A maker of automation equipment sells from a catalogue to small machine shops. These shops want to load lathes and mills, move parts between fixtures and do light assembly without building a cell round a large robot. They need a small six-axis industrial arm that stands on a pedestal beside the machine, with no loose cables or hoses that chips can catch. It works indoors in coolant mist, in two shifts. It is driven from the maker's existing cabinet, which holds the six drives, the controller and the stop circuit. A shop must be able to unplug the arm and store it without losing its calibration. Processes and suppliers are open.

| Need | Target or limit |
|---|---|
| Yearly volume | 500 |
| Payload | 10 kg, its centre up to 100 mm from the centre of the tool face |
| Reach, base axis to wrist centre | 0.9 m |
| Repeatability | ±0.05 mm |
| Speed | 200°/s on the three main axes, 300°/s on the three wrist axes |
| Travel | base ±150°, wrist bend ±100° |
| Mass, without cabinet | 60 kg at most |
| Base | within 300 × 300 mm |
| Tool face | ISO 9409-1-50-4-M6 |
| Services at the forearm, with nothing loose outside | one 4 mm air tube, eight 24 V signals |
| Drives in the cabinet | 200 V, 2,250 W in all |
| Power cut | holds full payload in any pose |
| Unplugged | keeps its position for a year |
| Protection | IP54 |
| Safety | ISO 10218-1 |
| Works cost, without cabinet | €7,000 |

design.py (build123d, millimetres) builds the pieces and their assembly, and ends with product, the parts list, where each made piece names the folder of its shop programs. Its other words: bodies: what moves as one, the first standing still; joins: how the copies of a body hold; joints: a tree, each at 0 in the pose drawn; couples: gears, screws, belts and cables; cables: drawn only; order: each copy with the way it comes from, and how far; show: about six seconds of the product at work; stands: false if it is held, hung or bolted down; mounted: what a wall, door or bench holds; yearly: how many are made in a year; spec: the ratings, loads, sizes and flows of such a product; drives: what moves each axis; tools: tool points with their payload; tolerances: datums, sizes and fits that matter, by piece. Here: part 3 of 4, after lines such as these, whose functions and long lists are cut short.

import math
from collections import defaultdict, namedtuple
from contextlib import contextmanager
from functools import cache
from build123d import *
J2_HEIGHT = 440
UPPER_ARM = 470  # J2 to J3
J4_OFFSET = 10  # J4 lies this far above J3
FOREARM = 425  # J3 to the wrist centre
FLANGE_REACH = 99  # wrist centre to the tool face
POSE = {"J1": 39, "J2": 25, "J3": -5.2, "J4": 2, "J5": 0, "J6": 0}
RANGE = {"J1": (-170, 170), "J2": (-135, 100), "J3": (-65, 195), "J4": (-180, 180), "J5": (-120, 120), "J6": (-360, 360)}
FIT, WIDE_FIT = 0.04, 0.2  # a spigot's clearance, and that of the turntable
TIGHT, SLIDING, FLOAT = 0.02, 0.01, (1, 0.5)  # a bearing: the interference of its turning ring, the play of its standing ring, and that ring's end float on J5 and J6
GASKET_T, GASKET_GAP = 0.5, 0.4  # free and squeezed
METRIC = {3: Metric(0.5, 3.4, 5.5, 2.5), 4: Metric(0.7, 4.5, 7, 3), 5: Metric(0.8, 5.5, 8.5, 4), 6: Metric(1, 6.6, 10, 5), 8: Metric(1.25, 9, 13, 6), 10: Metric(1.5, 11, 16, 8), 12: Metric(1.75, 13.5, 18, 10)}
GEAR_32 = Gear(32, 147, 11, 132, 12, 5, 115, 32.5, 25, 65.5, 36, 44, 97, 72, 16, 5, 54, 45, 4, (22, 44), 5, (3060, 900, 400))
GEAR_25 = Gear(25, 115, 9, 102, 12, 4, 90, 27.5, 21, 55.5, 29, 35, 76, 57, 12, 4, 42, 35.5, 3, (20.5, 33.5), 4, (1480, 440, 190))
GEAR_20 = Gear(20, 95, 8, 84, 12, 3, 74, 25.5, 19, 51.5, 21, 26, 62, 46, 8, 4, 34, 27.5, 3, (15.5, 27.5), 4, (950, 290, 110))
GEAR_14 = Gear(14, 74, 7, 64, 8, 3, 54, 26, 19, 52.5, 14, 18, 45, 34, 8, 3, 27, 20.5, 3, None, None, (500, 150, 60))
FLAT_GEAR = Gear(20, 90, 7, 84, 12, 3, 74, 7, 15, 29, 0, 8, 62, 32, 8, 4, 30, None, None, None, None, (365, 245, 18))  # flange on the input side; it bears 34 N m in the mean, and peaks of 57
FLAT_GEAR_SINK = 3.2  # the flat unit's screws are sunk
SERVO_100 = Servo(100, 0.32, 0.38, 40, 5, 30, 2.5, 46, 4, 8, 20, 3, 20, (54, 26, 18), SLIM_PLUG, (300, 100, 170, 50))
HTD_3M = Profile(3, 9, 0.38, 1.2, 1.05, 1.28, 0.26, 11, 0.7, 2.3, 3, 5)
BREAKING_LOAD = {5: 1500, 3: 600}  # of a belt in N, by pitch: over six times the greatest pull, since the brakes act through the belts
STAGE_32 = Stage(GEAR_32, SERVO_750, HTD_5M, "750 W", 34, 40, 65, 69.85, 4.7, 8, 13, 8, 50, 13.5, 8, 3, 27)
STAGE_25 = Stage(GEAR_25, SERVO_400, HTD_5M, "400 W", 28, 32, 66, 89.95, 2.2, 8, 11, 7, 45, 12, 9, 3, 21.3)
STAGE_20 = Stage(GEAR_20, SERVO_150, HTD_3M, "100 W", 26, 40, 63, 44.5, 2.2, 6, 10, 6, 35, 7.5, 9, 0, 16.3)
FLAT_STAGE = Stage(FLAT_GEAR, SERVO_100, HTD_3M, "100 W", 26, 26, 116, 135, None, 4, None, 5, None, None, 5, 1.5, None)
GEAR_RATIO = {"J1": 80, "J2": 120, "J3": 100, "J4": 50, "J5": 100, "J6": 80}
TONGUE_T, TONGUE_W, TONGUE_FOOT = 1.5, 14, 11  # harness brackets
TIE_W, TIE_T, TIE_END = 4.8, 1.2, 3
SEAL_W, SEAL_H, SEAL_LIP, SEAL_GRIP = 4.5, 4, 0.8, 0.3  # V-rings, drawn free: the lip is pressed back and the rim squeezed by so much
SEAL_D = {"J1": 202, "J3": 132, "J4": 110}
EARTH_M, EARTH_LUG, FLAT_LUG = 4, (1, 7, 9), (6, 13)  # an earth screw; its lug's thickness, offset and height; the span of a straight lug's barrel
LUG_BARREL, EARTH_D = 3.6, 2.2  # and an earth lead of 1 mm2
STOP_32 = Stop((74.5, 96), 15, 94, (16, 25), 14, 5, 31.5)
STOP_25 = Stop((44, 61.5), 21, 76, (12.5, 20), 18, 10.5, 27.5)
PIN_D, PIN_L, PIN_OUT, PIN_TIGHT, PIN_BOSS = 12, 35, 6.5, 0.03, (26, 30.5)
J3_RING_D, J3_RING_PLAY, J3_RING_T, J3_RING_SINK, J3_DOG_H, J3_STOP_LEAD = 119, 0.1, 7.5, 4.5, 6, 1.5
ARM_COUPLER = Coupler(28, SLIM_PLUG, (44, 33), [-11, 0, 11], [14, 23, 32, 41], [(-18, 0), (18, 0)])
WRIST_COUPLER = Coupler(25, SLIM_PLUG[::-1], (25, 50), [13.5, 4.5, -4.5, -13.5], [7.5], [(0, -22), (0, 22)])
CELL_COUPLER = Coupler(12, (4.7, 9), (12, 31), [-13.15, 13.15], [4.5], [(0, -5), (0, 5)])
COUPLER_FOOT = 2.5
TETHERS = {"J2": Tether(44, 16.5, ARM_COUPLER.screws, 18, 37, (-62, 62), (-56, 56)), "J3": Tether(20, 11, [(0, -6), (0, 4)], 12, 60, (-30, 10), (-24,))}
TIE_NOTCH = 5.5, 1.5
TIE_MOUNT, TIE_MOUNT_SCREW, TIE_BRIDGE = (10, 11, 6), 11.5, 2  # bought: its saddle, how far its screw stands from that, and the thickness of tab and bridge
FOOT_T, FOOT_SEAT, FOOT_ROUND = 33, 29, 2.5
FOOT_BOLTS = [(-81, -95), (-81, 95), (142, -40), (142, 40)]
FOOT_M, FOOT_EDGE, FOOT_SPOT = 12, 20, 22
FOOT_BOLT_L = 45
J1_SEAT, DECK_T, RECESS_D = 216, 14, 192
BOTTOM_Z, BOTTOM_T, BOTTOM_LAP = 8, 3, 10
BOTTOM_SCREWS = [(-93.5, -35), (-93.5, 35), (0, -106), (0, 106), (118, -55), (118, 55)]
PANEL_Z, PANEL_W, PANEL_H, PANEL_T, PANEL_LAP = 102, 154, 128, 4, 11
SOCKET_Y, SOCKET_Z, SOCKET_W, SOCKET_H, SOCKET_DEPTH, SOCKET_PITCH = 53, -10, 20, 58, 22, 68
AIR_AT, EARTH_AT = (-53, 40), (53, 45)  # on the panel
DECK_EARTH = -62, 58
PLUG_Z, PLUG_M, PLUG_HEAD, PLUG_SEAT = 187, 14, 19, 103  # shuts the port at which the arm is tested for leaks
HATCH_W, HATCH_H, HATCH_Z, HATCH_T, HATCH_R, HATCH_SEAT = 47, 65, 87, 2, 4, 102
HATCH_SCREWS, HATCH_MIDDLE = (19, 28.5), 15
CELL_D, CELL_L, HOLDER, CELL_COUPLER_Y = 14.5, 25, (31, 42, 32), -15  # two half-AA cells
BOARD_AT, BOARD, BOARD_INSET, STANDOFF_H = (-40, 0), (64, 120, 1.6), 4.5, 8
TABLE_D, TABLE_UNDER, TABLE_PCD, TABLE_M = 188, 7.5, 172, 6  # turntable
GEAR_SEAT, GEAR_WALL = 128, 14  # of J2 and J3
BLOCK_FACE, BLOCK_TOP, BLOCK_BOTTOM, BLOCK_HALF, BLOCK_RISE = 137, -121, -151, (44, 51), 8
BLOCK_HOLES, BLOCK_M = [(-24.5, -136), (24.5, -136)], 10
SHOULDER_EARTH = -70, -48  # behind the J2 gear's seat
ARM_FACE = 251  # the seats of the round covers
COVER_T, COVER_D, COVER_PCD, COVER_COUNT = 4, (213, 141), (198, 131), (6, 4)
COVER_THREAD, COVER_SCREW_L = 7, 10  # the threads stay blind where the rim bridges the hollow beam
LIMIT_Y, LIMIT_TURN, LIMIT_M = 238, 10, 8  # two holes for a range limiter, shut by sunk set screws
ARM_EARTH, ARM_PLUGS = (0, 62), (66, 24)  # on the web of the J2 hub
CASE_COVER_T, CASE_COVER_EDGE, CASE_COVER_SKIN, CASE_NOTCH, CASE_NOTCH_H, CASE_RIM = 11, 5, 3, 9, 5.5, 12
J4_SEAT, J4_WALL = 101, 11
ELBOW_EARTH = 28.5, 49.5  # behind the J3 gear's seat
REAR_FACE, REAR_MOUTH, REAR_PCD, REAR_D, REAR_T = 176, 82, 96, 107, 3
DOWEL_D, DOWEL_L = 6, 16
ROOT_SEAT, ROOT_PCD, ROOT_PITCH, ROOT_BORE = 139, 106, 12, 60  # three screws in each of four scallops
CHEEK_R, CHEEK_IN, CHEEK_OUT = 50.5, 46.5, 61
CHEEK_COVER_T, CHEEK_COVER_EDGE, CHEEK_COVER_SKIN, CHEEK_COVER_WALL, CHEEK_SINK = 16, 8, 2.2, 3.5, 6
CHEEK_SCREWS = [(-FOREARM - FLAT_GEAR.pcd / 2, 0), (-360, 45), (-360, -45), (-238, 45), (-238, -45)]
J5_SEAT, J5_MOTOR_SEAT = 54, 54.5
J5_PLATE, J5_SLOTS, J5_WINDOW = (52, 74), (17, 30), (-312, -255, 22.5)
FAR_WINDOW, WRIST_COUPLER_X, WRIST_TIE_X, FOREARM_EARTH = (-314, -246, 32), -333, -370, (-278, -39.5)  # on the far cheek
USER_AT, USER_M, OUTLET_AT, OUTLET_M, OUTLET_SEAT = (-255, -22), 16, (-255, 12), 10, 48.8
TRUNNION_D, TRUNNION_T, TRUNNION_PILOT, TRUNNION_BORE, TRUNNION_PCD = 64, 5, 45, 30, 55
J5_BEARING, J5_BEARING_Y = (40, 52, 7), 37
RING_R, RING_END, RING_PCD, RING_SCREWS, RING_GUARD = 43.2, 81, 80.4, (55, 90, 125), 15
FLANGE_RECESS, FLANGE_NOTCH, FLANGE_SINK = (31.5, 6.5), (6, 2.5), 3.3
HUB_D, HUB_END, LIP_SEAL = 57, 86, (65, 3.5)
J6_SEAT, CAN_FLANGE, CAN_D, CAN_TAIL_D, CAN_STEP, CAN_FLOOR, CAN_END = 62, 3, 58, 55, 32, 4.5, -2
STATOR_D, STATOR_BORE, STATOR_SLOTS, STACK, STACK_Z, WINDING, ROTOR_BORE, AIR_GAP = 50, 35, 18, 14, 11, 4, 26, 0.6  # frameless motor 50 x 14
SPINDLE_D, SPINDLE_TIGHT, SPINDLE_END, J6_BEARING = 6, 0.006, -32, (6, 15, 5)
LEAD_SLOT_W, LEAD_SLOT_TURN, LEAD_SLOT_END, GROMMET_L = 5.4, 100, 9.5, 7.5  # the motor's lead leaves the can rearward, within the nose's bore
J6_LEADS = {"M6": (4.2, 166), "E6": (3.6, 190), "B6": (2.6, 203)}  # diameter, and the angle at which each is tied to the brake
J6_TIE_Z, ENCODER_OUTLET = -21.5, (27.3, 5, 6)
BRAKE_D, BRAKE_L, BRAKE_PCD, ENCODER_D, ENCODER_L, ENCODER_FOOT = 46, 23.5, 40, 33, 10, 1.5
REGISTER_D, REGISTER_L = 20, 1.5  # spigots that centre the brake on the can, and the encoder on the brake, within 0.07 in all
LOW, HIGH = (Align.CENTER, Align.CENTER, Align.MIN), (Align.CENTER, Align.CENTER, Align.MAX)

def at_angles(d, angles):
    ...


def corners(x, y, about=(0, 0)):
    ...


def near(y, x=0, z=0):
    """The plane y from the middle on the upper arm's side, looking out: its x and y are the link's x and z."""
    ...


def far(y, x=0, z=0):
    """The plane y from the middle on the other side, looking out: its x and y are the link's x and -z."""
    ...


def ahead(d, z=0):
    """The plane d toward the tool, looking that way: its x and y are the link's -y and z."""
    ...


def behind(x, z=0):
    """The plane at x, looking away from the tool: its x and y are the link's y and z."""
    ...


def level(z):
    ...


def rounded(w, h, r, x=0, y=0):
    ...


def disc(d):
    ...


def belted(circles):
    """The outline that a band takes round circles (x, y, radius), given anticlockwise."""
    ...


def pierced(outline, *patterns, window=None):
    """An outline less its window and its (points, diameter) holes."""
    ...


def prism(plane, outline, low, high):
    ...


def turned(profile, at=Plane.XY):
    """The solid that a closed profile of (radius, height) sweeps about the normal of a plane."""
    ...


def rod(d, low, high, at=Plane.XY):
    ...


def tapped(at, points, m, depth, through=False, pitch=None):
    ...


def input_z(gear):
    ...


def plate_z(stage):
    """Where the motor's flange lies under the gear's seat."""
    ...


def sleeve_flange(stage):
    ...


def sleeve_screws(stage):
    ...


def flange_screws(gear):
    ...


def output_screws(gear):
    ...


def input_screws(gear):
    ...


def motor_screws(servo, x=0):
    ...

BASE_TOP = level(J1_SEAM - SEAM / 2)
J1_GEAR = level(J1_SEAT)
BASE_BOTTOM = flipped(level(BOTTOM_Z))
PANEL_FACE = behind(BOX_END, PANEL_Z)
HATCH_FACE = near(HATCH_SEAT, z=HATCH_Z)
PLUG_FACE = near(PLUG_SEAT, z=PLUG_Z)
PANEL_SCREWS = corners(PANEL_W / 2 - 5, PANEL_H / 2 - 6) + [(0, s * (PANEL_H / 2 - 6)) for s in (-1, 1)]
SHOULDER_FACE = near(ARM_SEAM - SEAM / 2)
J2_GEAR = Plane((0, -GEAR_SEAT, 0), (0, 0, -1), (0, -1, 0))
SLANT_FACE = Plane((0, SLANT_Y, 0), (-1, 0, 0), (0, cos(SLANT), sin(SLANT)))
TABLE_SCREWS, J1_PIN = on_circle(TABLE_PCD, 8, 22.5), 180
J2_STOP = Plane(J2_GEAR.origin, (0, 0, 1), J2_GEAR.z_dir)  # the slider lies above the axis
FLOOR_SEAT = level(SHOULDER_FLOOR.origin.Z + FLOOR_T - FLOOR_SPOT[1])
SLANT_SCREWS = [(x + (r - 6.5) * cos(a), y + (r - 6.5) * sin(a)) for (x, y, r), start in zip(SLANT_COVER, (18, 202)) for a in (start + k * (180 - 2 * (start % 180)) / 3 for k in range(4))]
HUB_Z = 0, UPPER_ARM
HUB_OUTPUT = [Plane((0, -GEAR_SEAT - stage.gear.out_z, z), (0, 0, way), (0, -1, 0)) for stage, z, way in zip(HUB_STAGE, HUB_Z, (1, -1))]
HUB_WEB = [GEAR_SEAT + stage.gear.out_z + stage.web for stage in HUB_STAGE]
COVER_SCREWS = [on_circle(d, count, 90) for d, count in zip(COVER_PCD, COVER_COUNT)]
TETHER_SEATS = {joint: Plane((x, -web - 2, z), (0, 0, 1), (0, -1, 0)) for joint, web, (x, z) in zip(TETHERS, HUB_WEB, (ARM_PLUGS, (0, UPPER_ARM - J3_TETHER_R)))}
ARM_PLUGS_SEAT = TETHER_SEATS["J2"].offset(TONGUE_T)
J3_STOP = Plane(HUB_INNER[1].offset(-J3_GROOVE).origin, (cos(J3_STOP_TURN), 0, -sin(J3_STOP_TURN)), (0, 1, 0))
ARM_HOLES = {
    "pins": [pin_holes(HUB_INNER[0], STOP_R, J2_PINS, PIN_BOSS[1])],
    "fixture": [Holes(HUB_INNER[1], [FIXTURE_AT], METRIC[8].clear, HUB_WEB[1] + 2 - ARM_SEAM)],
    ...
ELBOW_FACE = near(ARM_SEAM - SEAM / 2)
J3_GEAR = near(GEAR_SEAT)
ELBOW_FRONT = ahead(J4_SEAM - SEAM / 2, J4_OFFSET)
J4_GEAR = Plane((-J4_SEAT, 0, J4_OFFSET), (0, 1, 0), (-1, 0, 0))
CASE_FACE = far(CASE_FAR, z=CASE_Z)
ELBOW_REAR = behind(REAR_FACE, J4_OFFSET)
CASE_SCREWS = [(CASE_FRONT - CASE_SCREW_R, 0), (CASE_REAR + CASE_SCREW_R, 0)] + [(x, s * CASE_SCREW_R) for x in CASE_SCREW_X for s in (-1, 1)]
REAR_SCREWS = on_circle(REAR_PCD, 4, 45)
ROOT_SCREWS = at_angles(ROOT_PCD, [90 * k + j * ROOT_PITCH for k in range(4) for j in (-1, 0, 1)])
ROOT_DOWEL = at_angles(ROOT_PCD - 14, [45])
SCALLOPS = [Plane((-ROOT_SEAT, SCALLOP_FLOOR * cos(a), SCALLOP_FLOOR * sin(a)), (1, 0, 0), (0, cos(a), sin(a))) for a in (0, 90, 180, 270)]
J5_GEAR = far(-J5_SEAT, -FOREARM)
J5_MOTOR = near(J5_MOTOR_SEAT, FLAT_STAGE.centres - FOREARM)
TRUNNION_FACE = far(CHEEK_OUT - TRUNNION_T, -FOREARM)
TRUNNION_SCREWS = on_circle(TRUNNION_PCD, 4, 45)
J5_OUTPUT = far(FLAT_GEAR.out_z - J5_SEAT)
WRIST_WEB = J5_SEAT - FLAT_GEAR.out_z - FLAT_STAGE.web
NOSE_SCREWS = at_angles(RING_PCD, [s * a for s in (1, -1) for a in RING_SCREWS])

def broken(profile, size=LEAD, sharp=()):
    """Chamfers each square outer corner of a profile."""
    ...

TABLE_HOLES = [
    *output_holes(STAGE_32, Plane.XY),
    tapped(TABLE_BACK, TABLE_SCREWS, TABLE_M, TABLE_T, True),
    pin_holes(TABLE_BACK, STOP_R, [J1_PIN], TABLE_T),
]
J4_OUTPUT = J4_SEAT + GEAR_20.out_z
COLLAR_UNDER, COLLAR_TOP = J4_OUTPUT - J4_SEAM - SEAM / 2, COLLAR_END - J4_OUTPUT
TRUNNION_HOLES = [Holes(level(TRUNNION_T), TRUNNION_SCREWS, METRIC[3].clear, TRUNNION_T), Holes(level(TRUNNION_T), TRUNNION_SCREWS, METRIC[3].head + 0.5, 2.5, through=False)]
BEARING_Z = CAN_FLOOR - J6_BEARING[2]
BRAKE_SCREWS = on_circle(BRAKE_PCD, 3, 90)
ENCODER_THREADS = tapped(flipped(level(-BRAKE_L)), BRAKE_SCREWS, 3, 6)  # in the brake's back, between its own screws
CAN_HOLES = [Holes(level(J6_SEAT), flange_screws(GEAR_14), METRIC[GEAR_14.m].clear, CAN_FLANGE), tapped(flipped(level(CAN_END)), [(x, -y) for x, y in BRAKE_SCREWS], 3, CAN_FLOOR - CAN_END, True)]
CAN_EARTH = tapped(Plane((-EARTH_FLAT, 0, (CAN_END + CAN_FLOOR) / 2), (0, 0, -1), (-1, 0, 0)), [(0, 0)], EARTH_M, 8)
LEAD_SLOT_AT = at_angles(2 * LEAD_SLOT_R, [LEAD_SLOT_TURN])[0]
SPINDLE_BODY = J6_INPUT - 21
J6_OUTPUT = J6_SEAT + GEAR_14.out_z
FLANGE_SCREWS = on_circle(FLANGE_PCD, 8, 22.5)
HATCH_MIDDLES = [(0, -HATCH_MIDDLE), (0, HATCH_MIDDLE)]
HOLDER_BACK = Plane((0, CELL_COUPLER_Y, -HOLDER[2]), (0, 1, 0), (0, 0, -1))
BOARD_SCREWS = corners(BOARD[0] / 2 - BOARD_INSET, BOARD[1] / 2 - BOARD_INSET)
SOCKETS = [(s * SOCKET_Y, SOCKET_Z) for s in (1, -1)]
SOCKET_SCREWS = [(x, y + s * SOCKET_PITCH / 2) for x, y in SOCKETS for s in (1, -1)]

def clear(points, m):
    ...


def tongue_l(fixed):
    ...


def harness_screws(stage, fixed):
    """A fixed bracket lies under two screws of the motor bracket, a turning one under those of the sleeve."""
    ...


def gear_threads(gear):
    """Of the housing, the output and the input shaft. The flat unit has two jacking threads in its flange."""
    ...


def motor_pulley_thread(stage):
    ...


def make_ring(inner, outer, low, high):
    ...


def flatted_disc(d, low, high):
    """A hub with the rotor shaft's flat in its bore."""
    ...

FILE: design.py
def make_encoder_head():
    """Its metal foot has a spigot, holes for its own screws, and scallops round those of the brake."""
    with BuildPart() as head:
        extrude(pierced(disc(BRAKE_D), ([(x, -y) for x, y in BRAKE_SCREWS], METRIC[3].clear), (BRAKE_SCREWS, METRIC[3].head + 1.3)), -ENCODER_FOOT, dir=(0, 0, 1))
        Cylinder((REGISTER_D - SLIDING) / 2, REGISTER_L, align=LOW)
        Cylinder(ENCODER_D / 2, ENCODER_L, align=HIGH)
        with Locations(Rot(0, 0, J6_LEADS["E6"][1]) * Pos(0, 0, -ENCODER_FOOT)):
            Box(*ENCODER_OUTLET, align=(Align.MIN, Align.CENTER, Align.MAX))
        add([rod(ENCODER_D - 6, 3 - ENCODER_L, -ENCODER_FOOT), rod(SPINDLE_D + 2, -ENCODER_FOOT, REGISTER_L)], mode=Mode.SUBTRACT)
    return head.part


def make_encoder_disc():
    return flatted_disc(ENCODER_D - 7, 3.5 - ENCODER_L, -2)


def cut_socket(key, top, depth):
    with BuildPart() as socket:
        with BuildSketch(level(top)):
            RegularPolygon(key / 2, 6, major_radius=False)
        extrude(amount=-depth)
    add(socket.part, mode=Mode.SUBTRACT)


@cache
def make_screw(m, length, head="cap"):
    size, r = METRIC[m], m / 2
    rim, top, key = {"cap": (size.head / 2, m, size.key), "button": (0.95 * m, 0.55 * m, {3: 2, 4: 2.5}.get(m)), "set": (r, 0, m / 2)}[head]
    crown = {"cap": [(rim, 0), (rim, 0.9 * top), (0.9 * rim, top)], "button": [(rim, 0), (rim, 0.15 * top), (0.8 * rim, 0.62 * top), (0.45 * rim, top)], "set": []}[head]
    with BuildPart() as screw:
        add(turned([(0, -length), (0.78 * r, -length), (r, 0.22 * r - length), (r, 0), *crown, (0, top)]))
        cut_socket(key, top, 0.55 * top or 0.4 * length)
    return screw.part


def make_dowel(d, length):
    return turned(broken([(0, 0), (d / 2, 0), (d / 2, length), (0, length)]))


def make_grommet():
    return make_ring(J6_LEADS["M6"][0], LEAD_SLOT_W - FIT, 0, GROMMET_L)


def make_screw_plug():
    with BuildPart() as plug:
        add(turned(broken([(0, -9), (PLUG_M / 2, -9), (PLUG_M / 2, 0), (PLUG_HEAD / 2, 0), (PLUG_HEAD / 2, 3), (0, 3)])))
        cut_socket(6, 3, 6)
    return plug.part


def make_air_union():
    with BuildPart() as union:
        with BuildSketch():
            RegularPolygon(7, 6, major_radius=False)
        extrude(amount=5)
        add([rod(OUTLET_M, -14, 0), rod(9, 5, 7)])
        Hole(2.05)
    return union.part


def make_user_socket():
    """With its screw cap on."""
    with BuildPart() as socket:
        add(turned(broken([(0, -12), (USER_M / 2, -12), (USER_M / 2, 0), (11, 0), (11, 4), (8.5, 4), (8.5, 11), (11, 11), (11, 21), (0, 21)], 1)))
        with Locations((0, 0, 11)), PolarLocations(11.4, 12):
            Cylinder(1.2, 10, align=LOW, mode=Mode.SUBTRACT)
    return socket.part


def make_panel_socket(rows):
    with BuildPart() as socket:
        extrude(pierced(rounded(SOCKET_W + 5, SOCKET_PITCH + 9, 3), clear([(0, s * SOCKET_PITCH / 2) for s in (1, -1)], 3)), 2.5, dir=(0, 0, 1))
        extrude(rounded(SOCKET_W, SOCKET_H, 2), -SOCKET_DEPTH)
        add(prism(Plane.XY, rounded(SOCKET_W - 3, SOCKET_H - 3, 2), -8, 3), mode=Mode.SUBTRACT)
        with Locations((0, 0, -8)), GridLocations(4.5, (SOCKET_H - 8) / rows, 3, rows):
            Cylinder(0.8, 7, align=LOW)
    return socket.part


def make_cell():
    return turned(broken([(0, -CELL_L / 2), (CELL_D / 2, -CELL_L / 2), (CELL_D / 2, CELL_L / 2), (0, CELL_L / 2)], 1))


def make_coupler(coupler):
    """The leads go in at both ends, along x."""
    with BuildPart() as plugs:
        extrude(pierced(rounded(*coupler.foot, 0.5), clear(coupler.screws, 3)), COUPLER_FOOT, dir=(0, 0, 1))
        with Locations(*[(0, y, z) for y in coupler.ways for z in coupler.tiers]):
            Box(coupler.length, *coupler.section)
        if coupler.tiers[1:]:
            Box(4, coupler.foot[1], coupler.tiers[-1], align=LOW)
    return plugs.part

def make_earth_lug():
    thickness, offset, height = EARTH_LUG
    with BuildPart() as lug:
        extrude(pierced(belted([(0, 0, EARTH_M), (offset, 0, 2.2)]), ([(0, 0)], EARTH_M + 0.3)), thickness, dir=(0, 0, 1))
        with Locations((offset, 0)):
            Cylinder(LUG_BARREL / 2, height, align=LOW)
    return lug.part


def make_straight_lug():
    with BuildPart() as lug:
        extrude(pierced(belted([(0, 0, EARTH_M), (FLAT_LUG[0] + 1, 0, LUG_BARREL / 2)]), ([(0, 0)], EARTH_M + 0.3)), EARTH_LUG[0], dir=(0, 0, 1))
        add(rod(LUG_BARREL, *FLAT_LUG, behind(0, LUG_BARREL / 2 + 0.1)))
    return lug.part


def make_tie_mount():
    """A tab for its screw, and a saddle at the origin under whose bridge the tie passes."""
    length, width, height = TIE_MOUNT
    with BuildPart() as mount:
        extrude(pierced(rounded(TIE_MOUNT_SCREW + 5, width, 2, (TIE_MOUNT_SCREW + 5) / 2), clear([(TIE_MOUNT_SCREW, 0)], 3)), TIE_BRIDGE, dir=(0, 0, 1))
        Box(*TIE_MOUNT, align=LOW)
        with Locations((0, 0, TIE_BRIDGE)):
            Box(TIE_NOTCH[0], width, height - 2 * TIE_BRIDGE, align=LOW, mode=Mode.SUBTRACT)
    return mount.part


def make_standoff():
    with BuildPart() as post:
        with BuildSketch():
            RegularPolygon(2.75, 6, major_radius=False)
        extrude(amount=STANDOFF_H)
        Cylinder(1.5, 3, align=HIGH)
        add(rod(3, 1.5, STANDOFF_H), mode=Mode.SUBTRACT)
    return post.part


def make_tie(circles, x):
    """Round circles (x, y, radius), with its head at x."""
    loop = lambda grow: belted([(a, b, r + grow) for a, b, r in circles])
    with BuildPart() as tie:
        extrude(pierced(loop(TIE_T), window=loop(0)), TIE_W, dir=(0, 0, 1))
        with Locations((x + math.copysign(2.1, x), 0)):
            Box(4, 6, TIE_W, align=LOW)
    return tie.part


def make_cable_tie(stage):
    x = -stage.bundle - TONGUE_T
    return make_tie([(x + 0.2, TONGUE_W / 2 - 0.1, 0.25), (x + 0.2, 0.1 - TONGUE_W / 2, 0.25), (0, 0, stage.bundle)], x)


def on_saddle():
    """The wrist's leads side by side, in the order of their plugs: each one's place across the saddle and above it, and its radius."""
    sizes = [J6_LEADS[lead][0] for lead in ("E6", "B6", "M6")] + [EARTH_D]
    return [(sum(sizes) / 2 - sum(sizes[:k]) - d / 2, d / 2, d / 2) for k, d in enumerate(sizes)]


def make_saddle_tie():
    first, _, *others = on_saddle()
    return make_tie([*[(s * (TIE_MOUNT[1] / 2 - 0.1), 0.2 - TIE_BRIDGE, 0.25) for s in (-1, 1)], first, *others], first[0] + first[2])


def on_brake(d, angle):
    return at_angles(BRAKE_D + d, [angle])[0]


def make_wrist_tie():
    """It holds the leads of J6 on the brake; the motor's lead passes under it twice."""
    leads = [(J6_LEADS["M6"][0], LEAD_SLOT_TURN), *J6_LEADS.values()]
    return make_tie([(0, 0, BRAKE_D / 2), *[(*on_brake(d, angle), d / 2) for d, angle in leads]], BRAKE_D / 2)


ON_BENCH = Pos(0, 0, FOOT_BOLT_L - FOOT_SEAT)  # the bench is left out: the foot bolts reach into it, and end at z = 0
ON_BASE = ON_BENCH * Rot(0, 0, -POSE["J1"])
ON_SHOULDER = ON_BENCH * Pos(0, 0, J2_HEIGHT)
ON_ARM = ON_SHOULDER * Rot(0, POSE["J2"], 0)
ON_ELBOW = ON_ARM * Pos(0, 0, UPPER_ARM) * Rot(0, POSE["J3"], 0)
ON_FOREARM = ON_ELBOW * Pos(0, 0, J4_OFFSET) * Rot(POSE["J4"], 0, 0)
ON_WRIST = ON_FOREARM * Pos(-FOREARM, 0, 0) * Rot(0, POSE["J5"], 0)
ON_NOSE = ON_WRIST * Location(ahead(0))
ON_FLANGE = ON_NOSE * Rot(0, 0, POSE["J6"])
FRAMES = {"base": ON_BASE, "shoulder": ON_SHOULDER, "upper arm": ON_ARM, "elbow": ON_ELBOW, "forearm": ON_FOREARM, "wrist": ON_WRIST}
OVERTURNED = Rot(180, 0, 0)

# ---- Assembly: where each copy stands, what it moves with, and how it goes in
# Screws go in with thread-locking sealant, which also shuts the threads that run through a wall; sockets, unions and the plug have flat seals of their own
PLACES, BODIES, PIECES = defaultdict(list), defaultdict(list), {}
JOINS, JOINTS, COUPLES, STEPS, MOTORS, LUGS = [], [], [], [[]], {}, {}


def on(body, plane):
    return FRAMES[body] * Location(plane)


def up(place, z=0):
    return place * Pos(0, 0, z)


def axis(place):
    return place.z_axis.direction


def listed(vector):
    return [round(v, 4) for v in vector]


def put(piece, place, body):
    PLACES[piece].append(place)
    BODIES[body].append(f"{piece}-{len(PLACES[piece])}")
    return BODIES[body][-1]


def bring(copies, way=None, travel=40, **words):
    STEPS[-1].append({"put": copies, **({"from": listed(way), "travel": travel} if way else {}), **words})


def fit(piece, place, body, way=None, travel=40, **words):
    copy = put(piece, place, body)
    bring([copy], way, travel, **words)
    return copy


@contextmanager
def aside(name, way=None, travel=150, **words):
    """A group that is built on the bench, and then brought in."""
    STEPS.append([])
    yield
    steps = STEPS.pop()
    STEPS[-1].append({"group": name, "steps": steps})
    bring(["@" + name], way, travel, **words)


def screws(place, points, m, length, body, kind="Cap screw", sideways=None, lift=None):
    """Heads on the plane z = 0 of place. Those under an overhang come in sideways first."""
    standard = {"Cap screw": "ISO4762", "Stainless screw": "ISO4762", "Button screw": "ISO7380", "Set screw": "ISO4026"}[kind]
    piece = f"{kind} M{m}x{length}"
    PIECES[piece] = {"bought": f"{standard} M{m}x{length}", "finish": "stainless steel" if kind in ("Stainless screw", "Button screw") else "blackened steel"}
    copies = [put(piece, place * Pos(x, y, 0), body) for x, y in points]
    if sideways:
        bring(copies, path=[listed(axis(place) * (lift or length + 4)), listed(sideways * (lift or 60))])
    else:
        bring(copies, axis(place), length + 1)
    return copies


def hinge(name, parent, child, place, **words):
    JOINTS.append({"name": name, "type": "hinge", "on": parent, "moves": child, "at": listed(place.position), "axis": listed(axis(place)), **words})


def main_axis(name, parent, child, place):
    """The range is the controller's, which also keeps the forearm off the base; J1 to J3 have stops just beyond it."""
    hinge(name, parent, child, place, range=[round(a - POSE[name], 1) for a in RANGE[name]])


def fit_gear(joint, gear, seat, output, body, driven):
    """A strain wave unit: its housing on seat, its output face at output."""
    parts = [put(f"{joint} gear housing", seat, body), put(f"{joint} gear output", up(output, -gear.out_z), driven), put(f"{joint} wave generator", seat, f"{joint} input")]
    hinge(f"{joint} input", body, f"{joint} input", seat)
    COUPLES.append({"follows": f"{joint} input", "drive": joint, "ratio": -GEAR_RATIO[joint], "between": [parts[2], parts[1]], "unit": True})
    bring(parts)


def fit_belted_gear(joint, stage, seat, output, body, driven, stop_ring=None):
    gear = stage.gear
    pulley = up(seat, input_z(gear))
    with aside(f"{joint} gear", axis(seat), 120):
        fit_gear(joint, gear, seat, output, body, driven)
        copy = fit(f"Gear pulley {gear.size}", pulley, f"{joint} input", -axis(seat))
        screws(up(pulley, -stage.belt.face) * OVERTURNED, input_screws(gear), gear.in_m, stage.belt.face + 5, f"{joint} input")
    if stop_ring:
        fit(stop_ring, up(seat, gear.flange), body, axis(seat), 30)
    screws(up(seat, gear.flange + (J3_RING_T - J3_RING_SINK if stop_ring else 0)), flange_screws(gear), gear.m, 25 if gear.m > 3 else 16, body)
    return copy


def fit_small_pulley(stage, place, body, way):
    """The key takes the torque; a set screw on the key holds the pulley along the shaft."""
    servo, belt = stage.servo, stage.belt
    copy = fit(f"Motor pulley {stage.pulley}", place, body, way)
    screws(place * Location(behind((servo.shaft + servo.key - 1) / 2 + belt.set_l)), [(0, 0)], belt.set_m, belt.set_l, body, "Set screw")
    return copy


def fit_motor(joint, stage, flange, belt_z, body):
    """A servo motor with its pulley, whose middle lies belt_z above the flange."""
    parts = [put(f"Motor {stage.servo.watts} W {part}", flange, f"{joint} motor" if part == "rotor" else body) for part in ("stator", "rotor", "brake", "encoder")]
    bring(parts)
    hinge(f"{joint} motor", body, f"{joint} motor", flange)
    MOTORS[joint] = parts[:2], flange, stage.servo
    return fit_small_pulley(stage, up(flange, belt_z), f"{joint} motor", axis(flange))


def motor_bolts(stage, flange, body):
    servo = stage.servo
    screws(up(flange, -servo.flange) * OVERTURNED, motor_screws(servo), servo.m, 16 if servo.m > 4 else 10, body)


def fit_belt(stage, place, body, **way):
    return fit(f"Belt {stage.teeth * stage.belt.pitch}-{stage.belt.pitch}M", place, body, **way)


def belt_couple(joint, belt, pulleys):
    COUPLES.append({"follows": f"{joint} motor", "drive": f"{joint} input", "between": pulleys, "belt": belt})


def fit_harness_bracket(stage, place, body, fixed):
    points, m = harness_screws(stage, fixed)
    bracket = fit(f"{'Fixed' if fixed else 'Turning'} harness bracket {stage.gear.size}", place, body, axis(place), 8)
    screws(up(place, TONGUE_T), points, m, stage.bolt_l if fixed else 12, body)
    JOINS.append([fit(f"Cable tie {stage.gear.size}", up(place, tongue_l(fixed) - TIE_W - TIE_END), body, in_place="tied"), bracket, "tie"])


def bolt_bracket(stage, seat, body, tied=True):
    under = up(seat, plate_z(stage)) * OVERTURNED
    screws(under, corners(*stage.gear.mount)[2 if tied else 0 :], stage.gear.mount_m, stage.bolt_l, body)
    if tied:
        fit_harness_bracket(stage, under, body, True)


def motor_place(stage, seat, turn):
    return seat * Pos(stage.centres, 0, plate_z(stage)) * Rot(0, 0, turn)


def belt_height(stage):
    return stage.plate + stage.gap + stage.belt.face / 2


def belt_place(stage, seat):
    return up(seat, plate_z(stage) + belt_height(stage))


def fit_drive(joint, stage, seat, turn, body, gear_pulley, tied=True, **way):
    """The belt goes over the open end of the gear's pulley. Motor and bracket follow as one group, and slide to tension it."""
    flange, belt = motor_place(stage, seat, turn), fit_belt(stage, belt_place(stage, seat), body, **way)
    with aside(f"{joint} drive", **way):
        pulley = fit_motor(joint, stage, flange, belt_height(stage), body)
        fit(f"Motor bracket {stage.gear.size}", up(seat, plate_z(stage)), body, axis(seat))
        motor_bolts(stage, flange, body)
    bolt_bracket(stage, seat, body, tied)
    belt_couple(joint, belt, [pulley, gear_pulley])


def bolt_output(stage, output, body, tied=False):
    """A link's screws into the gear's output, and the sleeve that lines the gear's bore."""
    seat = up(output, stage.web + stage.ring)
    if stage.ring:
        fit(f"Clamp ring {stage.gear.size}", up(output, stage.web), body, axis(seat), 110)
    screws(seat, output_screws(stage.gear), stage.gear.out_m, 20 if stage.ring else 16, body)
    fit(f"Cable sleeve {stage.gear.size}", seat, body, axis(seat), 115)
    if tied:
        fit_harness_bracket(stage, up(seat, sleeve_flange(stage)), body, False)
    else:
        screws(up(seat, sleeve_flange(stage)), sleeve_screws(stage), 3, 16, body)


def fit_seal(size, face, body, link):
    JOINS.append([fit(f"V-ring {SEAL_D[size]}", up(face, -SEAL_H), body, axis(face), 10), link, "press"])


def fit_stop(pieces, stop, seat, body, link):
    """A slider with a buffer on each side: the second is the first turned over. A dab of glue at each end keeps them in place."""
    floor = up(seat, -stop.sink)
    slider = fit(pieces[0], floor, body, axis(seat), 50)
    buffers = [put(pieces[1], place, body) for place in (floor, up(floor, stop.buffer[1]) * OVERTURNED)]
    bring(buffers, axis(seat), 50)
    JOINS.extend([copy, other, "glue"] for copy in buffers for other in (slider, link))


def fit_pins(frame, holes, body, link):
    face = frame * Location(holes.at)
    JOINS.extend([fit("Stop pin", face * Pos(x, y, PIN_OUT - PIN_L), body, axis(face)), link, "press"] for x, y in holes.points)


def fit_earth(name, place, length, body):
    fit("Earth lug", place, body, axis(place), 12)
    screws(up(place, EARTH_LUG[0]), [(0, 0)], EARTH_M, length, body, "Button screw")
    LUGS[name] = (FRAMES[body].inverse() * place * Pos(EARTH_LUG[1], 0, EARTH_LUG[2])).position


def fit_tether(joint, lift, shift):
    """It comes in through the hub's mouth, and is pushed under the rim."""
    place = on("upper arm", TETHER_SEATS[joint])
    return fit(f"{joint} tie bracket", place, "upper arm", path=[listed(lift * axis(place)), listed(shift * axis(ON_ARM)), listed(100 * axis(place))])


def tie_harness(joint, bracket):
    tether = TETHERS[joint]
    for x in tether.ties:
        place = on("upper arm", TETHER_SEATS[joint]) * Location(Plane((x - TIE_W / 2, tether.side - STAGE_25.bundle, tether.height), (0, -1, 0), (1, 0, 0)))
        JOINS.append([fit("Cable tie 25", place, "upper arm", in_place="tied"), bracket, "tie"])


def fit_coupler(piece, coupler, place, length, body, **way):
    fit(piece, place, body, **(way or {"way": axis(place), "travel": 20}))
    screws(up(place, COUPLER_FOOT), coupler.screws, 3, length, body, "Button screw")


def fit_cover(piece, seal, face, body, points, grip, m=4, length=12, kind="Stainless screw"):
    fit(seal, face, body, axis(face))
    fit(piece, up(face, GASKET_GAP), body, axis(face))
    screws(up(face, GASKET_GAP + grip), points, m, length, body, kind)


# Base and J1
SEAT_1, OUTPUT_1 = on("base", J1_GEAR), ON_BENCH * Pos(0, 0, J1_SEAT + GEAR_32.out_z)
base = fit("Base", ON_BASE, "base")
fit_earth("deck", on("base", Plane((*DECK_EARTH, J1_SEAT - DECK_T), (-1, 0, 0), (0, 0, -1))), 8, "base")
main_axis("J1", "base", "shoulder", SEAT_1)
pulley = fit_belted_gear("J1", STAGE_32, SEAT_1, OUTPUT_1, "base", "shoulder")
fit_stop(("Stop slider", "Stop buffer"), STOP_32, SEAT_1, "base", base)
fit_seal("J1", on("base", BASE_TOP), "base", base)
with aside("turntable", (0, 0, 1)):
    table = fit("Turntable", OUTPUT_1, "shoulder")
    fit_pins(OUTPUT_1, TABLE_HOLES[-1], "shoulder", table)
bolt_output(STAGE_32, OUTPUT_1, "shoulder")
shoulder = fit("Shoulder", ON_SHOULDER, "shoulder", (0, 0, 1), 100)
screws(on("shoulder", FLOOR_SEAT), TABLE_SCREWS, TABLE_M, 25, "shoulder", sideways=Vector(0, 1, 0), lift=170)
fit_earth("shoulder", on("shoulder", far(GEAR_WALL - GEAR_SEAT, *SHOULDER_EARTH)) * Rot(0, 0, -90), 8, "shoulder")
fit_drive("J1", STAGE_32, SEAT_1, 180, "base", pulley, way=(0, 0, -1), travel=200)

# J2 and the upper arm
SEAT_2, OUTPUT_2 = on("shoulder", J2_GEAR), on("upper arm", HUB_OUTPUT[0])
main_axis("J2", "shoulder", "upper arm", on("shoulder", far(-GEAR_SEAT)))
pulley = fit_belted_gear("J2", STAGE_32, SEAT_2, OUTPUT_2, "shoulder", "upper arm")
fit_stop(("Stop slider", "Stop buffer"), STOP_32, on("shoulder", J2_STOP), "shoulder", shoulder)
fit_seal("J1", on("shoulder", SHOULDER_FACE), "shoulder", shoulder)
fit_drive("J2", STAGE_32, SEAT_2, -90, "shoulder", pulley, way=-axis(SEAT_2), travel=240)
screws(on("shoulder", near(BLOCK_FACE - 3)), BLOCK_HOLES, BLOCK_M, 10, "shoulder", "Set screw")
with aside("upper arm", axis(SEAT_2)):
    arm = fit("Upper arm", ON_ARM, "upper arm")
    fit_pins(ON_ARM, *ARM_HOLES["pins"], "upper arm", arm)
    fit_stop(("J3 stop slider", "J3 stop pad"), STOP_25, on("upper arm", J3_STOP), "upper arm", arm)
    for holes in ARM_HOLES["limiter"]:
        screws(on("upper arm", holes.at.offset(-3)), holes.points, LIMIT_M, 10, "upper arm", "Set screw")
    fit_earth("arm", on("upper arm", near(HUB_WEB[0] + 2, *ARM_EARTH)) * Rot(0, 0, -90), 8, "upper arm")
bolt_output(STAGE_32, OUTPUT_2, "upper arm")
bracket = fit_tether("J2", 8, -ARM_PLUGS[1])
fit_coupler("Arm plugs", ARM_COUPLER, on("upper arm", ARM_PLUGS_SEAT), 10, "upper arm", path=[listed(8 * axis(SEAT_2)), listed(-ARM_PLUGS[1] * axis(ON_ARM)), listed(100 * axis(SEAT_2))])
tie_harness("J2", bracket)

# The elbow with J3 and J4
SEAT_3, OUTPUT_3 = on("elbow", J3_GEAR), on("upper arm", HUB_OUTPUT[1])
SEAT_4, OUTPUT_4 = on("elbow", J4_GEAR), on("forearm", ahead(J4_OUTPUT))
main_axis("J3", "upper arm", "elbow", on("elbow", far(-GEAR_SEAT)))
main_axis("J4", "elbow", "forearm", on("elbow", behind(-J4_SEAT, J4_OFFSET)))
with aside("elbow", -axis(SEAT_3)):
    elbow = fit("Elbow housing", ON_ELBOW, "elbow")
    fit_earth("elbow", on("elbow", far(GEAR_WALL - GEAR_SEAT, *ELBOW_EARTH)), 8, "elbow")
    pulley_3 = fit_belted_gear("J3", STAGE_25, SEAT_3, OUTPUT_3, "elbow", "upper arm", "J3 stop ring")
    pulley = fit_belted_gear("J4", STAGE_20, SEAT_4, OUTPUT_4, "elbow", "forearm")
    belt = fit_belt(STAGE_25, belt_place(STAGE_25, SEAT_3), "elbow", way=-axis(SEAT_3), travel=200)
    fit("Motor bracket 25", up(SEAT_3, plate_z(STAGE_25)), "elbow", -axis(SEAT_3), 200)
    bolt_bracket(STAGE_25, SEAT_3, "elbow")
    fit_drive("J4", STAGE_20, SEAT_4, -90, "elbow", pulley, tied=False, path=[listed(-22 * axis(SEAT_4)), listed(-130 * axis(SEAT_3))])
    with aside("J3 motor", -axis(SEAT_3), 200):
        pulley = fit_motor("J3", STAGE_25, motor_place(STAGE_25, SEAT_3, 90), belt_height(STAGE_25), "elbow")
    motor_bolts(STAGE_25, MOTORS["J3"][1], "elbow")
    belt_couple("J3", belt, [pulley, pulley_3])
    fit_seal("J3", on("elbow", ELBOW_FACE), "elbow", elbow)
    fit_seal("J4", on("elbow", ELBOW_FRONT), "elbow", elbow)
bolt_output(STAGE_25, OUTPUT_3, "upper arm")
bracket = fit_tether("J3", 10, 26)
screws(on("upper arm", TETHER_SEATS["J3"].offset(TONGUE_T)), TETHERS["J3"].screws, 3, 8, "upper arm", "Button screw")
tie_harness("J3", bracket)

# The forearm and J5
with aside("collar", axis(SEAT_4)):
    collar = fit("Forearm collar", OUTPUT_4, "forearm")
    JOINS.append([fit("Dowel", OUTPUT_4 * Pos(*ROOT_DOWEL[0], COLLAR_TOP - DOWEL_L + 7), "forearm", axis(SEAT_4)), collar, "press"])
bolt_output(STAGE_20, OUTPUT_4, "forearm", tied=True)
fit("Forearm", ON_FOREARM, "forearm", axis(SEAT_4), 60)
for k, floor in enumerate(SCALLOPS):
    screws(on("forearm", ahead(ROOT_SEAT)), [(-x, y) for x, y in ROOT_SCREWS[3 * k : 3 * k + 3]], 4, 16, "forearm", "Stainless screw", sideways=axis(on("forearm", floor)))
SEAT_5, OUTPUT_5, TRUNNION_SEAT = on("forearm", J5_GEAR), on("wrist", J5_OUTPUT), on("forearm", TRUNNION_FACE)
main_axis("J5", "forearm", "wrist", SEAT_5)
with aside("wrist", axis(ON_NOSE), 120):
    wrist = fit("Wrist body", ON_WRIST, "wrist")
    rings = [put(f"J5 bearing {ring} ring", on("wrist", far(J5_BEARING_Y)), body) for ring, body in (("outer", "wrist"), ("inner", "forearm"))]
    bring(rings, axis(SEAT_5))
    JOINS.append([rings[0], wrist, "press"])
J5_BELT = SERVO_100.shaft_l - HTD_3M.face / 2 - HTD_3M.rim_t - 0.4
with aside("J5 gear", -axis(SEAT_5), 60):
    fit_gear("J5", FLAT_GEAR, SEAT_5, OUTPUT_5, "forearm", "wrist")
    pulley = fit_small_pulley(FLAT_STAGE, up(SEAT_5, J5_SEAT - J5_MOTOR_SEAT - J5_BELT), "J5 input", -axis(SEAT_5))
screws(up(SEAT_5, FLAT_GEAR_SINK - FLAT_GEAR.flange) * OVERTURNED, flange_screws(FLAT_GEAR), FLAT_GEAR.m, 10, "forearm")
fit("J5 clamp ring", up(OUTPUT_5, FLAT_STAGE.web), "wrist", path=[listed(WRIST_WEB * axis(OUTPUT_5)), listed(100 * axis(ON_NOSE))])  # through the nose
screws(up(OUTPUT_5, FLAT_STAGE.web + FLAT_STAGE.ring), output_screws(FLAT_GEAR), FLAT_GEAR.out_m, 12, "wrist")
fit("Trunnion", TRUNNION_SEAT, "forearm", axis(SEAT_5))
screws(up(TRUNNION_SEAT, TRUNNION_T - TRUNNION_HOLES[1].depth), TRUNNION_SCREWS, 3, 10, "forearm")
MOTOR_5 = on("forearm", J5_MOTOR)
with aside("J5 drive", axis(MOTOR_5), 120):
    driver = fit_motor("J5", FLAT_STAGE, MOTOR_5, J5_BELT, "forearm")
    fit("Motor plate", MOTOR_5, "forearm", axis(MOTOR_5))
    motor_bolts(FLAT_STAGE, MOTOR_5, "forearm")
screws(up(MOTOR_5, FLAT_STAGE.plate), corners(*J5_SLOTS), 4, 12, "forearm")
belt = fit_belt(FLAT_STAGE, up(SEAT_5, J5_SEAT - J5_MOTOR_SEAT - J5_BELT), "forearm", in_place="wound")  # endless: it is hooked behind the rim of the gear's pulley, and slipped over the open end of the motor's
belt_couple("J5", belt, [driver, pulley])
fit_coupler("Wrist plugs", WRIST_COUPLER, on("forearm", far(CHEEK_OUT, WRIST_COUPLER_X)), 8, "forearm")
MOUNT_SEAT, EARTH_SEAT = on("forearm", far(CHEEK_OUT, WRIST_TIE_X)), on("forearm", far(CHEEK_OUT)) * Pos(*FOREARM_EARTH, 0)
mount = fit("Tie mount", MOUNT_SEAT, "forearm", axis(MOUNT_SEAT))
screws(up(MOUNT_SEAT, TIE_BRIDGE), [(TIE_MOUNT_SCREW, 0)], 3, 8, "forearm", "Button screw")
JOINS.append([fit("Wrist cable tie", MOUNT_SEAT * Location(behind(-TIE_W / 2, TIE_MOUNT[2])), "forearm", in_place="tied"), mount, "tie"])
for k, name in enumerate(("forearm", "onward")):  # the earth lead ends on one, and goes on to the wrist from the other
    lug = up(EARTH_SEAT, k * EARTH_LUG[0]) * Rot(0, 0, 180 * k)
    fit("Straight earth lug", lug, "forearm", axis(lug), 12)
    LUGS[name] = (ON_FOREARM.inverse() * lug * Pos(FLAT_LUG[1], 0, LUG_BARREL / 2)).position
screws(up(EARTH_SEAT, 2 * EARTH_LUG[0]), [(0, 0)], EARTH_M, 8, "forearm", "Button screw")
fit("User socket", on("forearm", level(OUTLET_SEAT)) * Pos(*USER_AT, 0), "forearm", axis(ON_FOREARM))
fit("Air union", on("forearm", level(OUTLET_SEAT)) * Pos(*OUTLET_AT, 0), "forearm", axis(ON_FOREARM))

# J6 and the flange
TOOLWARD = axis(ON_NOSE)
main_axis("J6", "wrist", "flange", ON_NOSE)
with aside("J6 drive", TOOLWARD, 120):
    fit_gear("J6", GEAR_14, up(ON_NOSE, J6_SEAT), up(ON_FLANGE, J6_OUTPUT), "wrist", "flange")
    with aside("J6 rotor", -TOOLWARD, 40):  # the magnet ring is glued on first, and ends short of the screws' heads
        spindle = fit("Rotor shaft", ON_NOSE, "J6 input")
        magnets = fit("J6 motor rotor", up(ON_NOSE, STACK_Z), "J6 input", -TOOLWARD, 70)
    screws(up(ON_NOSE, SPINDLE_BODY) * OVERTURNED, input_screws(GEAR_14), 3, 25, "J6 input")
    rings = [put(f"J6 bearing {ring} ring", up(ON_NOSE, BEARING_Z), body) for ring, body in (("outer", "wrist"), ("inner", "J6 input"))]
    bring(rings, -TOOLWARD)
    with aside("J6 stator", -TOOLWARD, 110):
        can = fit("Motor can", ON_NOSE, "wrist")
        stator = [put(f"J6 motor {part}", up(ON_NOSE, STACK_Z), "wrist") for part in ("stator", "windings")]
        bring(stator, TOOLWARD, 70)
        JOINS.append([fit("Lead grommet", ON_NOSE * Pos(*LEAD_SLOT_AT, CAN_END), "wrist", -TOOLWARD, 12), can, "glue"])
    bring([put("J6 brake", up(ON_NOSE, CAN_END), "wrist"), put("J6 brake disc", up(ON_NOSE, CAN_END), "J6 input")], -TOOLWARD)
    screws(up(ON_NOSE, CAN_END - BRAKE_L) * OVERTURNED, CAN_HOLES[1].points, 3, 30, "wrist")
    encoder = [put("J6 encoder", up(ON_NOSE, CAN_END - BRAKE_L), "wrist"), put("J6 encoder disc", up(ON_NOSE, CAN_END - BRAKE_L), "J6 input")]
    bring(encoder, -TOOLWARD)
    screws(up(ON_NOSE, CAN_END - BRAKE_L - ENCODER_FOOT) * OVERTURNED, ENCODER_THREADS.points, 3, 6, "wrist", "Button screw")
    JOINS.append([fit("Cable tie 14", up(ON_NOSE, J6_TIE_Z), "wrist", in_place="tied"), "J6 brake-1", "tie"])
JOINS += [[magnets, spindle, "glue"], [stator[0], can, "glue"], [rings[1], spindle, "press"], [encoder[1], spindle, "glue"], ["J6 brake disc-1", spindle, "glue"]]  # only the brake's hub is fast: its disc floats on it
MOTORS["J6"] = [stator[0], magnets], ON_NOSE, None
screws(up(ON_NOSE, J6_SEAT + GEAR_14.flange), flange_screws(GEAR_14), 3, 16, "wrist")
fit_earth("wrist", ON_NOSE * Location(CAN_EARTH.at), 8, "wrist")  # through the trunnion
fit("Output hub", ON_FLANGE, "flange", TOOLWARD)
screws(up(ON_FLANGE, HUB_END), output_screws(GEAR_14), 3, 10, "flange")
ring = fit("Nose ring", ON_NOSE, "wrist", TOOLWARD)
screws(up(ON_NOSE, RING_END), NOSE_SCREWS, 3, 20, "wrist", "Stainless screw")
JOINS.append([fit("Lip seal", up(ON_NOSE, RING_END - LIP_SEAL[1]), "wrist", TOOLWARD), ring, "press"])
fit("Tool flange", ON_FLANGE, "flange", TOOLWARD)
screws(up(ON_FLANGE, FLANGE_REACH - FLANGE_SINK), FLANGE_SCREWS, 3, 16, "flange", "Stainless screw")

# Covers, and the electrics of the base
for face in (near(CHEEK_OUT), far(CHEEK_OUT)):
    fit_cover("Cheek cover", "Cheek gasket", on("forearm", face), "forearm", CHEEK_SCREWS, CHEEK_COVER_T - CHEEK_SINK, length=16)
fit_cover("Elbow cover", "Elbow gasket", on("elbow", CASE_FACE), "elbow", CASE_SCREWS, CASE_COVER_T - CASE_NOTCH_H)
fit_cover("Rear cover", "Rear gasket", on("elbow", ELBOW_REAR), "elbow", REAR_SCREWS, REAR_T, length=10)
for size, z, points in zip(("Large", "Small"), HUB_Z, COVER_SCREWS):
    fit_cover(f"{size} arm cover", f"{size} arm gasket", on("upper arm", near(ARM_FACE, z=z)), "upper arm", points, COVER_T, length=COVER_SCREW_L)
fit_cover("Shoulder cover", "Shoulder gasket", on("shoulder", SLANT_FACE), "shoulder", SLANT_SCREWS, COVER_T, length=10)
PANEL, HATCH, BOTTOM = (up(on("base", face), GASKET_GAP) for face in (PANEL_FACE, HATCH_FACE, BASE_BOTTOM))
PANEL_FRONT, BOARD_SEAT = up(PANEL, PANEL_T), BOTTOM * Pos(*BOARD_AT, 0) * OVERTURNED
fit("Panel gasket", up(PANEL, -GASKET_GAP), "base", axis(PANEL))
with aside("panel", axis(PANEL), 60):
    fit("Connector panel", PANEL, "base")
    for piece, at in zip(("Power socket", "Signal socket", "Air union"), SOCKETS + [AIR_AT]):
        fit(piece, PANEL_FRONT * Pos(*at, 0), "base", axis(PANEL))
    screws(up(PANEL_FRONT, 2.5), SOCKET_SCREWS, 3, 6, "base", "Button screw")
    fit_earth("panel", PANEL * Pos(*EARTH_AT, 0) * OVERTURNED * Rot(0, 0, 90), 5, "base")
screws(PANEL_FRONT, PANEL_SCREWS, 3, 8, "base", "Button screw")
fit("Hatch gasket", up(HATCH, -GASKET_GAP), "base", axis(HATCH))

with aside("hatch", axis(HATCH), 60):
    fit("Cell holder", HATCH, "base")
    fit_coupler("Cell plugs", CELL_COUPLER, HATCH * Location(HOLDER_BACK), 10, "base")
    for k in (1.5, 0.5):
        fit("Backup cell", HATCH * Location(behind(0, -k * CELL_D - 0.1)), "base", axis(HATCH))
    fit("Hatch", HATCH, "base", axis(HATCH))
    screws(up(HATCH, HATCH_T), HATCH_MIDDLES, 3, 8, "base", "Button screw")
screws(up(HATCH, HATCH_T), corners(*HATCH_SCREWS), 3, 8, "base", "Button screw")
fit("Inspection plug", on("base", PLUG_FACE), "base", axis(HATCH))
fit("Bottom gasket", up(BOTTOM, -GASKET_GAP), "base", axis(BOTTOM))
with aside("bottom", axis(BOTTOM), 60):
    fit("Bottom plate", BOTTOM, "base")
    bring([put("Standoff", BOARD_SEAT * Pos(x, y, 0), "base") for x, y in BOARD_SCREWS], axis(BOARD_SEAT))
    fit("Encoder board", up(BOARD_SEAT, STANDOFF_H), "base", axis(BOARD_SEAT))
    screws(up(BOARD_SEAT, STANDOFF_H + BOARD[2]), BOARD_SCREWS, 3, 6, "base", "Button screw")
screws(up(BOTTOM, BOTTOM_T), BOTTOM_SCREWS, 4, 10, "base", "Button screw")
ANCHORS = [screws(on("base", level(FOOT_SEAT)), [(x, y)], FOOT_M, FOOT_BOLT_L, "base", sideways=axis(on("base", near(0))) * math.copysign(1, -y))[0] for x, y in FOOT_BOLTS]


# ---- What each piece is
def made(name, material, finish):
    PIECES[name] = {"folder": name.lower().replace(" ", "_"), "material": material, "finish": finish}


def bought(name, sold_as, material, finish, grams, threads=(), **words):
    PIECES[name] = {"bought": sold_as, "material": material, "finish": finish, "grams": grams, **words, **({"threads": list(threads)} if threads else {})}


def female(*patterns):
    return [{"male": False, "d": h.d, "pitch": h.pitch, "from": listed(h.at.from_local_coords((x, y, 0))), "to": listed(h.at.from_local_coords((x, y, -h.depth)))} for h in patterns for x, y in h.points]


def male(d, pitch, length):
    return [{"male": True, "d": d, "pitch": pitch, "from": [0, 0, 0], "to": [0, 0, -length]}]


WHITE, BAR, SHEET = "gloss white paint", "aluminium 6061-T6", "aluminium 5052-H32"
for name in ("Base", "Shoulder", "Upper arm", "Elbow housing", "Forearm", "Wrist body"):
    made(name, "aluminium A356", WHITE)  # heat-treated to T6 before they are milled
for name in ("Forearm collar", "Nose ring", "Cheek cover", "Elbow cover"):
    made(name, BAR, WHITE)
for name in ("Large arm cover", "Small arm cover", "Shoulder cover", "Rear cover", "Hatch", "Connector panel"):
    made(name, SHEET, WHITE)
for name in ("Turntable", "Trunnion", "Motor can"):
    made(name, BAR, "aluminium")
for name in ("Cheek", "Elbow", "Rear", "Large arm", "Small arm", "Shoulder", "Panel", "Hatch", "Bottom"):
    made(f"{name} gasket", "rubber NBR", "grey rubber")
for name in ("Rotor shaft", "Output hub", "Tool flange"):
    made(name, "steel C45", "blackened steel")
made("Bottom plate", "steel DC01", "zinc steel")
made("Motor plate", "mild steel S235", "zinc steel")
made("Cell holder", "acetal (POM)", "black plastic")
made("Encoder board", "FR4", "green")
for name in ("Stop slider", "J3 stop slider", "J3 stop ring"):
    made(name, "steel C45", "blackened steel")
for name in ("Stop buffer", "J3 stop pad"):
    made(name, "rubber PU", "yellow rubber")  # 60 Shore D
for size in (32, 25):
    made(f"Clamp ring {size}", "steel C45", "blackened steel")
for name in ("Fixed harness bracket 32", "Fixed harness bracket 25", "Turning harness bracket 20", "J2 tie bracket", "J3 tie bracket"):
    made(name, "steel DC01", "zinc steel")
for stage in (STAGE_32, STAGE_25, STAGE_20):
    size = stage.gear.size
    made(f"Motor bracket {size}", BAR, "aluminium")
    made(f"Gear pulley {size}", BAR, "anodised aluminium")
    made(f"Cable sleeve {size}", "acetal (POM)", "white plastic")
    bought(f"Cable tie {size}", f"cable tie {TIE_W} wide, round a harness of {2 * stage.bundle:g}", "PA6", "black plastic", 1, flexible=True)
made("J5 clamp ring", "steel C45", "blackened steel")
bought("Cable tie 14", f"cable tie {TIE_W} wide, for 105 deg C, round a brake of {BRAKE_D} and its leads", "PA6", "black plastic", 1, flexible=True)
bought("Wrist cable tie", f"cable tie {TIE_W} wide, round four leads and their mount", "PA6", "black plastic", 0.5, flexible=True)
bought("Tie mount", f"screw-down saddle mount for a cable tie {TIE_W} wide, M3", "PA6", "white plastic", 0.8)
GEARS = {"J1": (GEAR_32, 118), "J2": (GEAR_32, 178), "J3": (GEAR_25, 87), "J4": (GEAR_20, 25), "J5": (FLAT_GEAR, 28), "J6": (GEAR_14, 7.8)}
HIGH_TORQUE = "J2", "J3"  # the series with the same sizes that bears 30% more
for joint, (gear, torque) in GEARS.items():
    sold_as = f"strain wave reducer, {'high-torque ' * (joint in HIGH_TORQUE)}{'hollow' if gear.bore else 'flat'} robot unit {gear.size} with crossed roller output bearing, {GEAR_RATIO[joint]} to 1, {torque} N m"
    for part, finish, grams, threads in zip(("gear housing", "gear output", "wave generator"), ("grey steel", "bright steel", "bright steel"), gear.grams, gear_threads(gear)):
        bought(f"{joint} {part}", sold_as, "alloy steel", finish, grams, female(*threads))
for stage in (STAGE_32, STAGE_25, STAGE_20, FLAT_STAGE):
    servo, belt = stage.servo, stage.belt
    sold_as = f"AC servo motor {servo.watts} W, 200 V, {servo.torque} N m, 3000 rpm (6000 at most), with 24 V brake {servo.brake} N m and absolute multi-turn encoder 23 bit"
    for part, finish, grams in zip(("stator", "rotor", "brake", "encoder"), ("black paint", "bright steel", "dark grey paint", "red plastic"), servo.grams):
        bought(f"Motor {servo.watts} W {part}", sold_as, "steel", finish, grams)
    bought(f"Motor pulley {stage.pulley}", f"timing pulley HTD {belt.pitch}M, {stage.driver} teeth, one flange, no hub, bore {servo.shaft} with keyway {servo.key}", "aluminium", "aluminium", {19: 92, 14: 60, 8: 12}[servo.shaft], female(motor_pulley_thread(stage)))
    length = stage.teeth * belt.pitch
    bought(f"Belt {length}-{belt.pitch}M", f"timing belt HTD {belt.pitch}M, {belt.pitch} mm pitch, {belt.width} wide, endless, {length} long, {stage.teeth} teeth, breaking load {BREAKING_LOAD[belt.pitch]} N at least", "rubber", "black rubber", round(length * belt.width * belt.pitch / 1400), flexible=True)
for part, material, finish, grams in (("stator", "laminated silicon steel", "steel", 69.3), ("windings", "copper, potted", "copper", 43), ("rotor", "steel ring with neodymium magnets", "nickel", 48.8)):
    bought(f"J6 motor {part}", "frameless servo motor kit, 200 V, stack 50 x 14, 18 slots, 0.3 N m, 7500 rpm at most", material, finish, grams)
for part, grams, threads in (("brake", 174, female(ENCODER_THREADS)), ("brake disc", 13, ())):
    bought(f"J6 {part}", f"spring-applied brake 0.5 N m, 24 V, 46 x 23.5 with flange, flatted bore 6, a register {REGISTER_D} H7 in each end, in line within 0.02", "steel", "zinc steel", grams, threads)
for part, grams in (("encoder", 18), ("encoder disc", 6)):
    bought(f"J6 {part}", f"absolute multi-turn encoder kit 23 bit, 5 V, flatted bore 6, in an aluminium case with spigot {REGISTER_D} h6", "aluminium", "anodised aluminium", grams)
for ring, share in (("outer", 0.55), ("inner", 0.45)):
    bought(f"J5 bearing {ring} ring", "deep groove ball bearing 61808-2RS, 40 x 52 x 7", "bearing steel", "ground steel", round(32 * share))
    PIECES[f"J6 bearing {ring} ring"] = {"bought": "BEARING 696"}
for d in SEAL_D.values():
    bought(f"V-ring {d}", f"axial lip seal, outside {d}, NBR, moulded to size", "rubber NBR", "black rubber", round(d / 18))
bought("Lip seal", f"rotary shaft seal {HUB_D} x {LIP_SEAL[0]} x {LIP_SEAL[1]}, NBR, moulded to size", "rubber NBR", "black rubber", 3)
bought("Stop pin", f"hardened dowel pin {PIN_D} x {PIN_L}, to ISO 8734", "bearing steel", "ground steel", 31)
bought("Lead grommet", f"cable sleeve of silicone, {J6_LEADS['M6'][0]} x {LEAD_SLOT_W}, cut {GROMMET_L} long", "silicone", "black rubber", 0.1)
bought("Inspection plug", "blanking screw M14x1.5 with collar and hexagon socket 6", "steel", "grey steel", 16, male(PLUG_M, 1.5, 9))
bought("Air union", "push-in bulkhead union for 4 mm tube, M10x1, 10 bar", "brass", "nickel", 11, male(OUTLET_M, 1, 14))
bought("User socket", "circular panel socket, 12 pins, 30 V 2 A, M16x1.5, with cap, and a slim keyed plug at its back", "PA6-GF30", "black plastic", 15, male(USER_M, 1.5, 12))
bought("Power socket", "rectangular panel socket, keyed, 33 pins and earth, 250 V 13 A", "PBT-GF30 V0", "dark grey plastic", 70)
bought("Signal socket", "rectangular panel socket, keyed, 42 pins, 50 V 3 A", "PBT-GF30 V0", "dark grey plastic", 60)
bought("Backup cell", "primary lithium cell ER14250, 3.6 V 1.2 Ah, with lead and keyed plug", "steel", "purple plastic", 10)
bought("Arm plugs", "twelve slim keyed plugs and sockets with latches, up to 12 ways each, 250 V 7 A, one of them an air coupling, in a screwed holder", "PA6-GF30 V0", "white plastic", 42)
bought("Wrist plugs", "four slim keyed plugs and sockets with latches, up to 8 ways each, 250 V 5 A, on a screwed foot", "PA6-GF30 V0", "white plastic", 14)
bought("Cell plugs", "two keyed sockets, 2 ways each, 50 V 1 A, on a screwed foot", "PA6-GF30 V0", "white plastic", 2)
bought("Earth lug", f"serrated right-angle ring terminal M{EARTH_M}, for 1 to 1.5 mm2, crimped", "copper", "tin", 1)
bought("Straight earth lug", f"serrated ring terminal M{EARTH_M}, for 1 to 1.5 mm2, crimped", "copper", "tin", 1)
bought("Standoff", f"male-female hexagon standoff M3 x {STANDOFF_H} + 3, 5.5 across flats, brass", "brass", "brass", 1.5, male(3, 0.5, 3) + female(tapped(level(STANDOFF_H), [(0, 0)], 3, STANDOFF_H - 1.5)))
PIECES["Dowel"] = {"bought": f"ISO2338 {DOWEL_D}x{DOWEL_L}"}


# ---- Harness
# Rail            Source                                  Volts       Amps
# Motor phases    six drives in the cabinet               200 V AC    4.5, 4.5, 2.8, 1.6, 1.1 and 1.0 for J1 to J6; 8.1, 8, 5.2, 3.5, 2.7 and 1.4 at their peak torques
# Brakes          the drives' brake outputs               24 V DC     0.5, 0.5, 0.35, 0.25, 0.25 and 0.25
# Encoders        one supply in the cabinet               5 V DC      0.1 each, through the encoder board, where each has a resettable fuse
# Encoder backup  two cells, through the encoder board    3.6 V DC    0.0002 in all
# User signals    the cabinet's inputs and outputs        24 V DC     0.5 a core
# Motor and brake of Jn hang on drive n by cable Mn from the power socket (13 A a pin; cores of 0.75, 0.75, 0.35, 0.2, 0.2 and 0.2 mm2, with earth);
# the brake of J6 has its own cable B6. Encoder n reaches drive n by cable En, the encoder board and the signal trunk; its screen has a way in every plug.
# Base, panel, shoulder, upper arm, elbow, forearm and the can of the frameless J6 motor each have an earth lead and screw of their own, so that none is earthed through a motor;
# the can is screwed to the wrist, bare metal on metal. The leads beyond the arm's plugs are of 1 mm2, and the longest way has under 0.06 ohm.
# The fuses of the drives and of the brake rail are in the cabinet; on the board each cell feeds through a resistor and a diode.
# The harness parts at the plugs in the J2 hub and under the far cheek cover. Its plugs pass the sleeves one after the other, so each part is made and tested on the bench.
# Each lead is a skein of loose, greased ETFE torsion cores, drawn as one round cable
# The stop buttons are on the cabinet and the pendant: their two channels cut all six drives and the brake rail, and the brakes close.
HARNESS_START, LOOP_DROP = 125.5, 68
BEFORE_PLUGS, AFTER_PLUGS, BEFORE_J3 = (TETHER_SEATS[joint].from_local_coords((x, t.side - STAGE_25.bundle, t.height)) for joint, t in TETHERS.items() for x in t.ties)  # the harness's middle in its ties
